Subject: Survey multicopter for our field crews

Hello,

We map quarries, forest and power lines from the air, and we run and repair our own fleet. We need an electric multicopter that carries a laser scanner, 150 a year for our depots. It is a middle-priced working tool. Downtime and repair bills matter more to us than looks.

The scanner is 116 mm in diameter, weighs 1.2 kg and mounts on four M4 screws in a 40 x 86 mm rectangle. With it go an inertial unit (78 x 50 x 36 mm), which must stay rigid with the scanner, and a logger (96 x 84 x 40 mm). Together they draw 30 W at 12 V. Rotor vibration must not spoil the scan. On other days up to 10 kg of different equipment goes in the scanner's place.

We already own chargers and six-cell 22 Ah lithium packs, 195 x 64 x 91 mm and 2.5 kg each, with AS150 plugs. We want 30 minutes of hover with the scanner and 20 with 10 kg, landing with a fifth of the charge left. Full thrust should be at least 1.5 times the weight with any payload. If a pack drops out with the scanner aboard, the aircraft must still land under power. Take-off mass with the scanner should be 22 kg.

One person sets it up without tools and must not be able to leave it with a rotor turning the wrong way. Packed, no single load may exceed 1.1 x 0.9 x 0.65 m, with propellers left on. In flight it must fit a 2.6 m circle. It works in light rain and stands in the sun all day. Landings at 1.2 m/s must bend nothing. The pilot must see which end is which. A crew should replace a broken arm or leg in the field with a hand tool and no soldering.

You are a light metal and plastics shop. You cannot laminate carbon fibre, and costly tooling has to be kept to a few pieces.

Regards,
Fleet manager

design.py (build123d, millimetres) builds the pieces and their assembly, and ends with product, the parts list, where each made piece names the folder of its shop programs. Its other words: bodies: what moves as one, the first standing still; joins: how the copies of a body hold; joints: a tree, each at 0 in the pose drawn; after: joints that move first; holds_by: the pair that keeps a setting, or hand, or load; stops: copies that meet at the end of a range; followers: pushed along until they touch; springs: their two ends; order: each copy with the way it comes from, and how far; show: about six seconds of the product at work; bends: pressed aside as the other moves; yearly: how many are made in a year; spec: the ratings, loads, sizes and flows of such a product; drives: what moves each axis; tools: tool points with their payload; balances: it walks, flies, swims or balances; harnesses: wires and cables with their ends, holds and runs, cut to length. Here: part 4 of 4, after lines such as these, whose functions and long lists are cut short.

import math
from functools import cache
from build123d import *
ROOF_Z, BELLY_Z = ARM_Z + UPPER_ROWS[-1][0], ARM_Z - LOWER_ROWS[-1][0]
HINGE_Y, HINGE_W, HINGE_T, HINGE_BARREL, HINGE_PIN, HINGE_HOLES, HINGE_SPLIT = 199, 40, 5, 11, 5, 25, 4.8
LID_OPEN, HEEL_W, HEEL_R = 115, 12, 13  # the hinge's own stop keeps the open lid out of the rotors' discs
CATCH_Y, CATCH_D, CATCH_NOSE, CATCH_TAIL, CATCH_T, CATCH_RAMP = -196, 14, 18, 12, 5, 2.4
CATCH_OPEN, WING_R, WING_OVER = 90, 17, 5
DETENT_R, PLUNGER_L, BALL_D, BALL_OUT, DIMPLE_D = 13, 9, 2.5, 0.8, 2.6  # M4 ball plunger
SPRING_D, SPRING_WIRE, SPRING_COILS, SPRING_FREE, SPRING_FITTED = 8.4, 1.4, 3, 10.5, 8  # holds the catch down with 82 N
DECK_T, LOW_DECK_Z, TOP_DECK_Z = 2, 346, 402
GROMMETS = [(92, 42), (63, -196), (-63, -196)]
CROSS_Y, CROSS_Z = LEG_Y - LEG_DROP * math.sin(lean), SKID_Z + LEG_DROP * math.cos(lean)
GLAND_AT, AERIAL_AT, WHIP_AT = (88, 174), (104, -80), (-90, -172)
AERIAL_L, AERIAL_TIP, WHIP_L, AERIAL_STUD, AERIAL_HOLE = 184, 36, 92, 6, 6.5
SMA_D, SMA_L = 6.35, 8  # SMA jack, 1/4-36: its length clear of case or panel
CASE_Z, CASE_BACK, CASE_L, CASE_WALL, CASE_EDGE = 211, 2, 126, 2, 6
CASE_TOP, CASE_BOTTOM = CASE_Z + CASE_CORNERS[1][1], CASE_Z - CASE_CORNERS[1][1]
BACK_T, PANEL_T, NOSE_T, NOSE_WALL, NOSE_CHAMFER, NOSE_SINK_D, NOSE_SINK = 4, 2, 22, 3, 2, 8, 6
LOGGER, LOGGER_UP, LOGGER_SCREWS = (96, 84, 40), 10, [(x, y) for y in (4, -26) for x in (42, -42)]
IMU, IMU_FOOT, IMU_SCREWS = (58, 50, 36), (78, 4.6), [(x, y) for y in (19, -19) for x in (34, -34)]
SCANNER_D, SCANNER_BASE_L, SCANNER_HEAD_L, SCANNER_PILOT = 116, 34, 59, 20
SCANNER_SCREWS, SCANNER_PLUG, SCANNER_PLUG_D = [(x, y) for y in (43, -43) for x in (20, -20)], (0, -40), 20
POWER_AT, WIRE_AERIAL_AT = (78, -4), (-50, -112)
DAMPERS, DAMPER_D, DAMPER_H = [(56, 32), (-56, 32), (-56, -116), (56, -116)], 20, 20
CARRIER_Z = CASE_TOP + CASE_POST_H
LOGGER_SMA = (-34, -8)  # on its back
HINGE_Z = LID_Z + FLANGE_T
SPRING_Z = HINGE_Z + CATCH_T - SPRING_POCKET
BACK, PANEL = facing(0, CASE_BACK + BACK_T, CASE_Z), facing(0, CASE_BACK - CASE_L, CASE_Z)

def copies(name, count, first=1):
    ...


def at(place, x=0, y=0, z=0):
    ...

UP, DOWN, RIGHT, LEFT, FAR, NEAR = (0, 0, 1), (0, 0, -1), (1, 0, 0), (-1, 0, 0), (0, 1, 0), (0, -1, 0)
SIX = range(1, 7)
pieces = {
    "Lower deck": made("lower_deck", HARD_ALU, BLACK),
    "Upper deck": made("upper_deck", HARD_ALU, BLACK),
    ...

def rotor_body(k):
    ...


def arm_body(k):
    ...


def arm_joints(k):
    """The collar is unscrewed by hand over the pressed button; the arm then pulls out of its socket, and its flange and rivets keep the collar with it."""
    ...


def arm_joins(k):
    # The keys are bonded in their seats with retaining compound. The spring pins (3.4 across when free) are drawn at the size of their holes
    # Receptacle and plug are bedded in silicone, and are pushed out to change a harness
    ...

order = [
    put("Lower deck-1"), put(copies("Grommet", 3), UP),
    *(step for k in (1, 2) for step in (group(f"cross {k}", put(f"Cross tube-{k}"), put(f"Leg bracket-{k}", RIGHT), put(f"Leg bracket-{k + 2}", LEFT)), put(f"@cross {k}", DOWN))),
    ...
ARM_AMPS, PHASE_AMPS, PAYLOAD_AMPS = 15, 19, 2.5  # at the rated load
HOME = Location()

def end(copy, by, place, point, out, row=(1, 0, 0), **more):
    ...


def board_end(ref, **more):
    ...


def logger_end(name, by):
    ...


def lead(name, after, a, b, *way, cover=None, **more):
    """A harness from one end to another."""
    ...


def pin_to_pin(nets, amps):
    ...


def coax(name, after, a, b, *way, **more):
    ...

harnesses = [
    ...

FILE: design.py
    coax("Wire aerial lead", "@sensors", end("Wire aerial-1", "lead", HOME, (*WIRE_AERIAL_AT, CASE_BOTTOM + AERIAL_STUD), UP),
         end("Logger-1", "SMA", PANEL, (*LOGGER_SMA, -LOGGER[2] - SMA_L), DOWN, keyed="the only SMA plug inside the case"), 115, [-52, -70, CASE_Z - 38]),
    lead("Payload power", "@upper deck", board_end("J6", fitted_in_place=True), end("Power socket-1", "M8 4", BACK, (*POWER_AT, -3), DOWN, after="Hanger screw-5"),
         126, [*GROMMETS[0], LOW_DECK_Z - 3], [92, 72, BELLY_Z + 10], "pad", 66, [89, 156, LOW_DECK_Z - 5], "gland", 176, [83, 115, 240],
         holds={"pad": {"by": "tape", "on": "Lower deck-1", "at": [90, CROSS_Y + 3, LOW_DECK_Z - 2.7], "along": FAR},
                "gland": {"by": "Gland-1", "at": [*GLAND_AT, BELLY_Z - 7], "along": DOWN, "after": "@belly"}},
         cables=[{"kind": "2x0.5 cable", "d": 5, "from": "a", "to": "b", "cores": [["+12V", "2", "1", "brown", PAYLOAD_AMPS], ["GND", "1", "3", "blue", PAYLOAD_AMPS]]}]),
    lead("Logger power", "@sensors", end("Power socket-1", "solder", BACK, (*POWER_AT, BACK_T + 5), UP, pins={pin: at(BACK, POWER_AT[0] + x, POWER_AT[1], BACK_T + 5) for pin, x in (("1", -1.7), ("3", 1.7))}),
         logger_end("power", "JST XH 2"), 135, cover="twisted",
         wires=[["+12V", "a.1", "b.1", "AWG22 silicone red", PAYLOAD_AMPS], ["GND", "a.3", "b.2", "AWG22 silicone black", PAYLOAD_AMPS]]),
    lead("Scanner lead", "@sensors", end("Scanner base-1", "JST GH 10", BACK, (*SCANNER_PLUG, 0), UP), logger_end("scanner", "JST GH 10"), 132, [28, -45, CASE_Z - 38], cover="twisted",
         wires=pin_to_pin(["+12V", "+12V", "TX+", "TX-", "RX+", "RX-", "PPS", "TIME", "GND", "GND"], 0.75)),
    lead("Inertial lead", "@sensors", end("Inertial unit-1", "JST GH 6", BACK, (10, 0, BACK_T + IMU[2]), UP), logger_end("imu", "JST GH 6"), 105, cover="twisted",
         wires=pin_to_pin(["+5V", "DATA+", "DATA-", "SYNC+", "SYNC-", "GND"], 0.4)),
]


def spin(turns, scan):
    """Neighbouring rotors turn opposite ways."""
    return {**{f"rotor {k}": 360 * turns * (1 if k % 2 else -1) for k in SIX}, "scanner": 360 * scan}


product = {
    "name": "Survey hexacopter with laser scanner",
    "yearly": 150,
    "pieces": pieces,
    "bodies": {"airframe": [], **{f"collar {k}": [f"Arm collar-{k}", f"Collar ring-{k}"] for k in SIX}, **{f"arm {k}": arm_body(k) for k in SIX}, **{f"rotor {k}": rotor_body(k) for k in SIX},
               "scanner head": ["Scanner head-1"], "catch": ["Lid catch-1"], "catch ball": ["Plunger ball-1"],
               "lid": ["Lid-1", "Lid rim-1", "Lid finger-1", "Hinge moving leaf-1", *copies("Lid screw", 2), *copies("Lid nut", 2)]},
    # Pads and gasket are self-adhesive, and the liner is bedded in silicone; the hook-and-loop straps go round the tray and all four packs; the grommets are squeezed into their holes
    # Each shell is screwed to the frame; their seam and the stubs' tips are sealed with silicone, which is cut to take a shell off
    "joins": [*(join for k in SIX for join in arm_joins(k)),
              *([f"Leg bracket-{n}", f"Leg-{n}", "clamp"] for n in (1, 2, 3, 4)),
              *([f"Skid tee-{n}", other, "glue"] for n in (1, 2, 3, 4) for other in (f"Leg-{n}", f"Skid-{(n + 1) // 2}")),
              *([f"Skid plug-{n}", f"Skid-{(n + 1) // 2}", "press"] for n in (1, 2, 3, 4)),
              *([f"String fuse-{(n + 1) // 2}", f"Battery inlet-{n}", "solder"] for n in (1, 2, 3, 4)),
              *([name, "Lower deck-1", "snap"] for name in copies("Grommet", 3)),
              *([name, "Lower deck-1", "glue"] for name in copies("Avionics pad", 2)),
              *([name, "Well liner-1", "glue"] for name in copies("Well pad", 2)),
              *([name, other, "tie"] for name in copies("Battery strap", 2) for other in ("Battery tray-1", "Battery-1", "Battery-3")),
              ["Flight controller-1", "Avionics pad-1", "glue"], ["Radio-1", "Avionics pad-2", "glue"], ["Upper shell-1", "Lower shell-1", "glue"], ["Lid gasket-1", "Upper shell-1", "glue"],
              ["Tray pad-1", "Battery tray-1", "glue"], ["Well liner-1", "Upper deck-1", "glue"], ["Helix antenna-1", "Antenna rod-1", "glue"], ["Rod clamp-1", "Antenna rod-1", "clamp"],
              ["Rod bush-1", "Antenna rod-1", "press"], ["Lid rim-1", "Lid-1", "glue"], ["Lid finger-1", "Lid rim-1", "glue"], *([name, "Upper shell-1", "glue"] for name in ("Nut plate-1", "Catch plate-1")),
              ["Catch stop-1", "Catch plate-1", "press"]],
    "joints": [*(joint for k in SIX for joint in arm_joints(k)),
               {"name": "scanner", "type": "hinge", "on": "airframe", "moves": "scanner head", "at": at(BACK, z=-SCANNER_BASE_L - 20), "axis": FAR},
               {"name": "catch", "type": "hinge", "on": "airframe", "moves": "catch", "at": [0, CATCH_Y, HINGE_Z], "axis": UP, "range": [0, CATCH_OPEN], "holds_by": ["Catch spring-1", "Lid catch-1"]},
               {"name": "catch ball", "type": "slide", "on": "airframe", "moves": "catch ball", "at": [0, CATCH_Y - DETENT_R, ROOF_Z], "axis": DOWN, "range": [0, BALL_OUT]},
               # The hinge holds 1.8 N m against the lid's 0.6
               {"name": "lid", "type": "hinge", "on": "airframe", "moves": "lid", "at": [0, HINGE_Y, HINGE_Z + HINGE_BARREL / 2], "axis": LEFT, "range": [0, LID_OPEN], "after": {"catch": CATCH_OPEN},
                "holds_by": ["Hinge fixed leaf-1", "Hinge moving leaf-1"]}],
    "stops": [*({"joint": "catch", "at": angle, "between": ["Lid catch-1", "Catch stop-1"]} for angle in (0, CATCH_OPEN)),
              {"joint": "lid", "at": LID_OPEN, "between": ["Hinge moving leaf-1", "Hinge fixed leaf-1"]}],
    "followers": [{"joint": "catch ball", "between": ["Plunger ball-1", "Lid catch-1"], "toward": -1}],
    "springs": [{"copy": "Catch spring-1", "from": ["catch", [0, CATCH_Y, SPRING_Z]], "to": ["airframe", [0, CATCH_Y, SPRING_Z + SPRING_FITTED]]}],
    "bends": [[f"Collar lock-{k}", f"Arm collar-{k}"] for k in SIX],
    # 100 rpm/V gives 0.095 N m an amp: 2.3 N m at 24 A and 3.4 at 36 A. With the scanner it weighs 25 kg, and a propeller asks 1.35 N m in hover (2,550 rpm);
    # with 10 kg in the scanner's place, 32 kg and 1.7 N m (2,900 rpm). At 3,750 rpm it asks 2.9 N m and lifts 89 N at sea level: the six lift 2.2 and 1.7 times those weights.
    "drives": [*({"joint": f"rotor {k}", "by": [f"Motor base-{k}", f"Motor bell-{k}"], "rated": 2.3, "peak": 3.4, "speed": 3750 * 6} for k in SIX),
               {"joint": "scanner", "by": ["Scanner base-1", "Scanner head-1"], "rated": 0.02, "peak": 0.06, "speed": 30 * 360}],
    "tools": [{"on": "Carrier-1", "at": [0, (DAMPERS[0][1] + DAMPERS[2][1]) / 2, CARRIER_Z], "payload_kg": 10}],
    "balances": True,
    "order": order,
    "harnesses": harnesses,
    "show": [{"move": {"catch": CATCH_OPEN}, "seconds": 0.3}, {"move": {"lid": 100}, "seconds": 0.8}, {"move": {"lid": 0}, "seconds": 0.8}, {"move": {"catch": 0}, "seconds": 0.3},
             {"move": spin(1, 1), "seconds": 1.3, "steady": True}, {"move": spin(7, 4), "seconds": 3, "steady": True}],
    "spec": {"grams": 22000, "volts": 44.4},
}
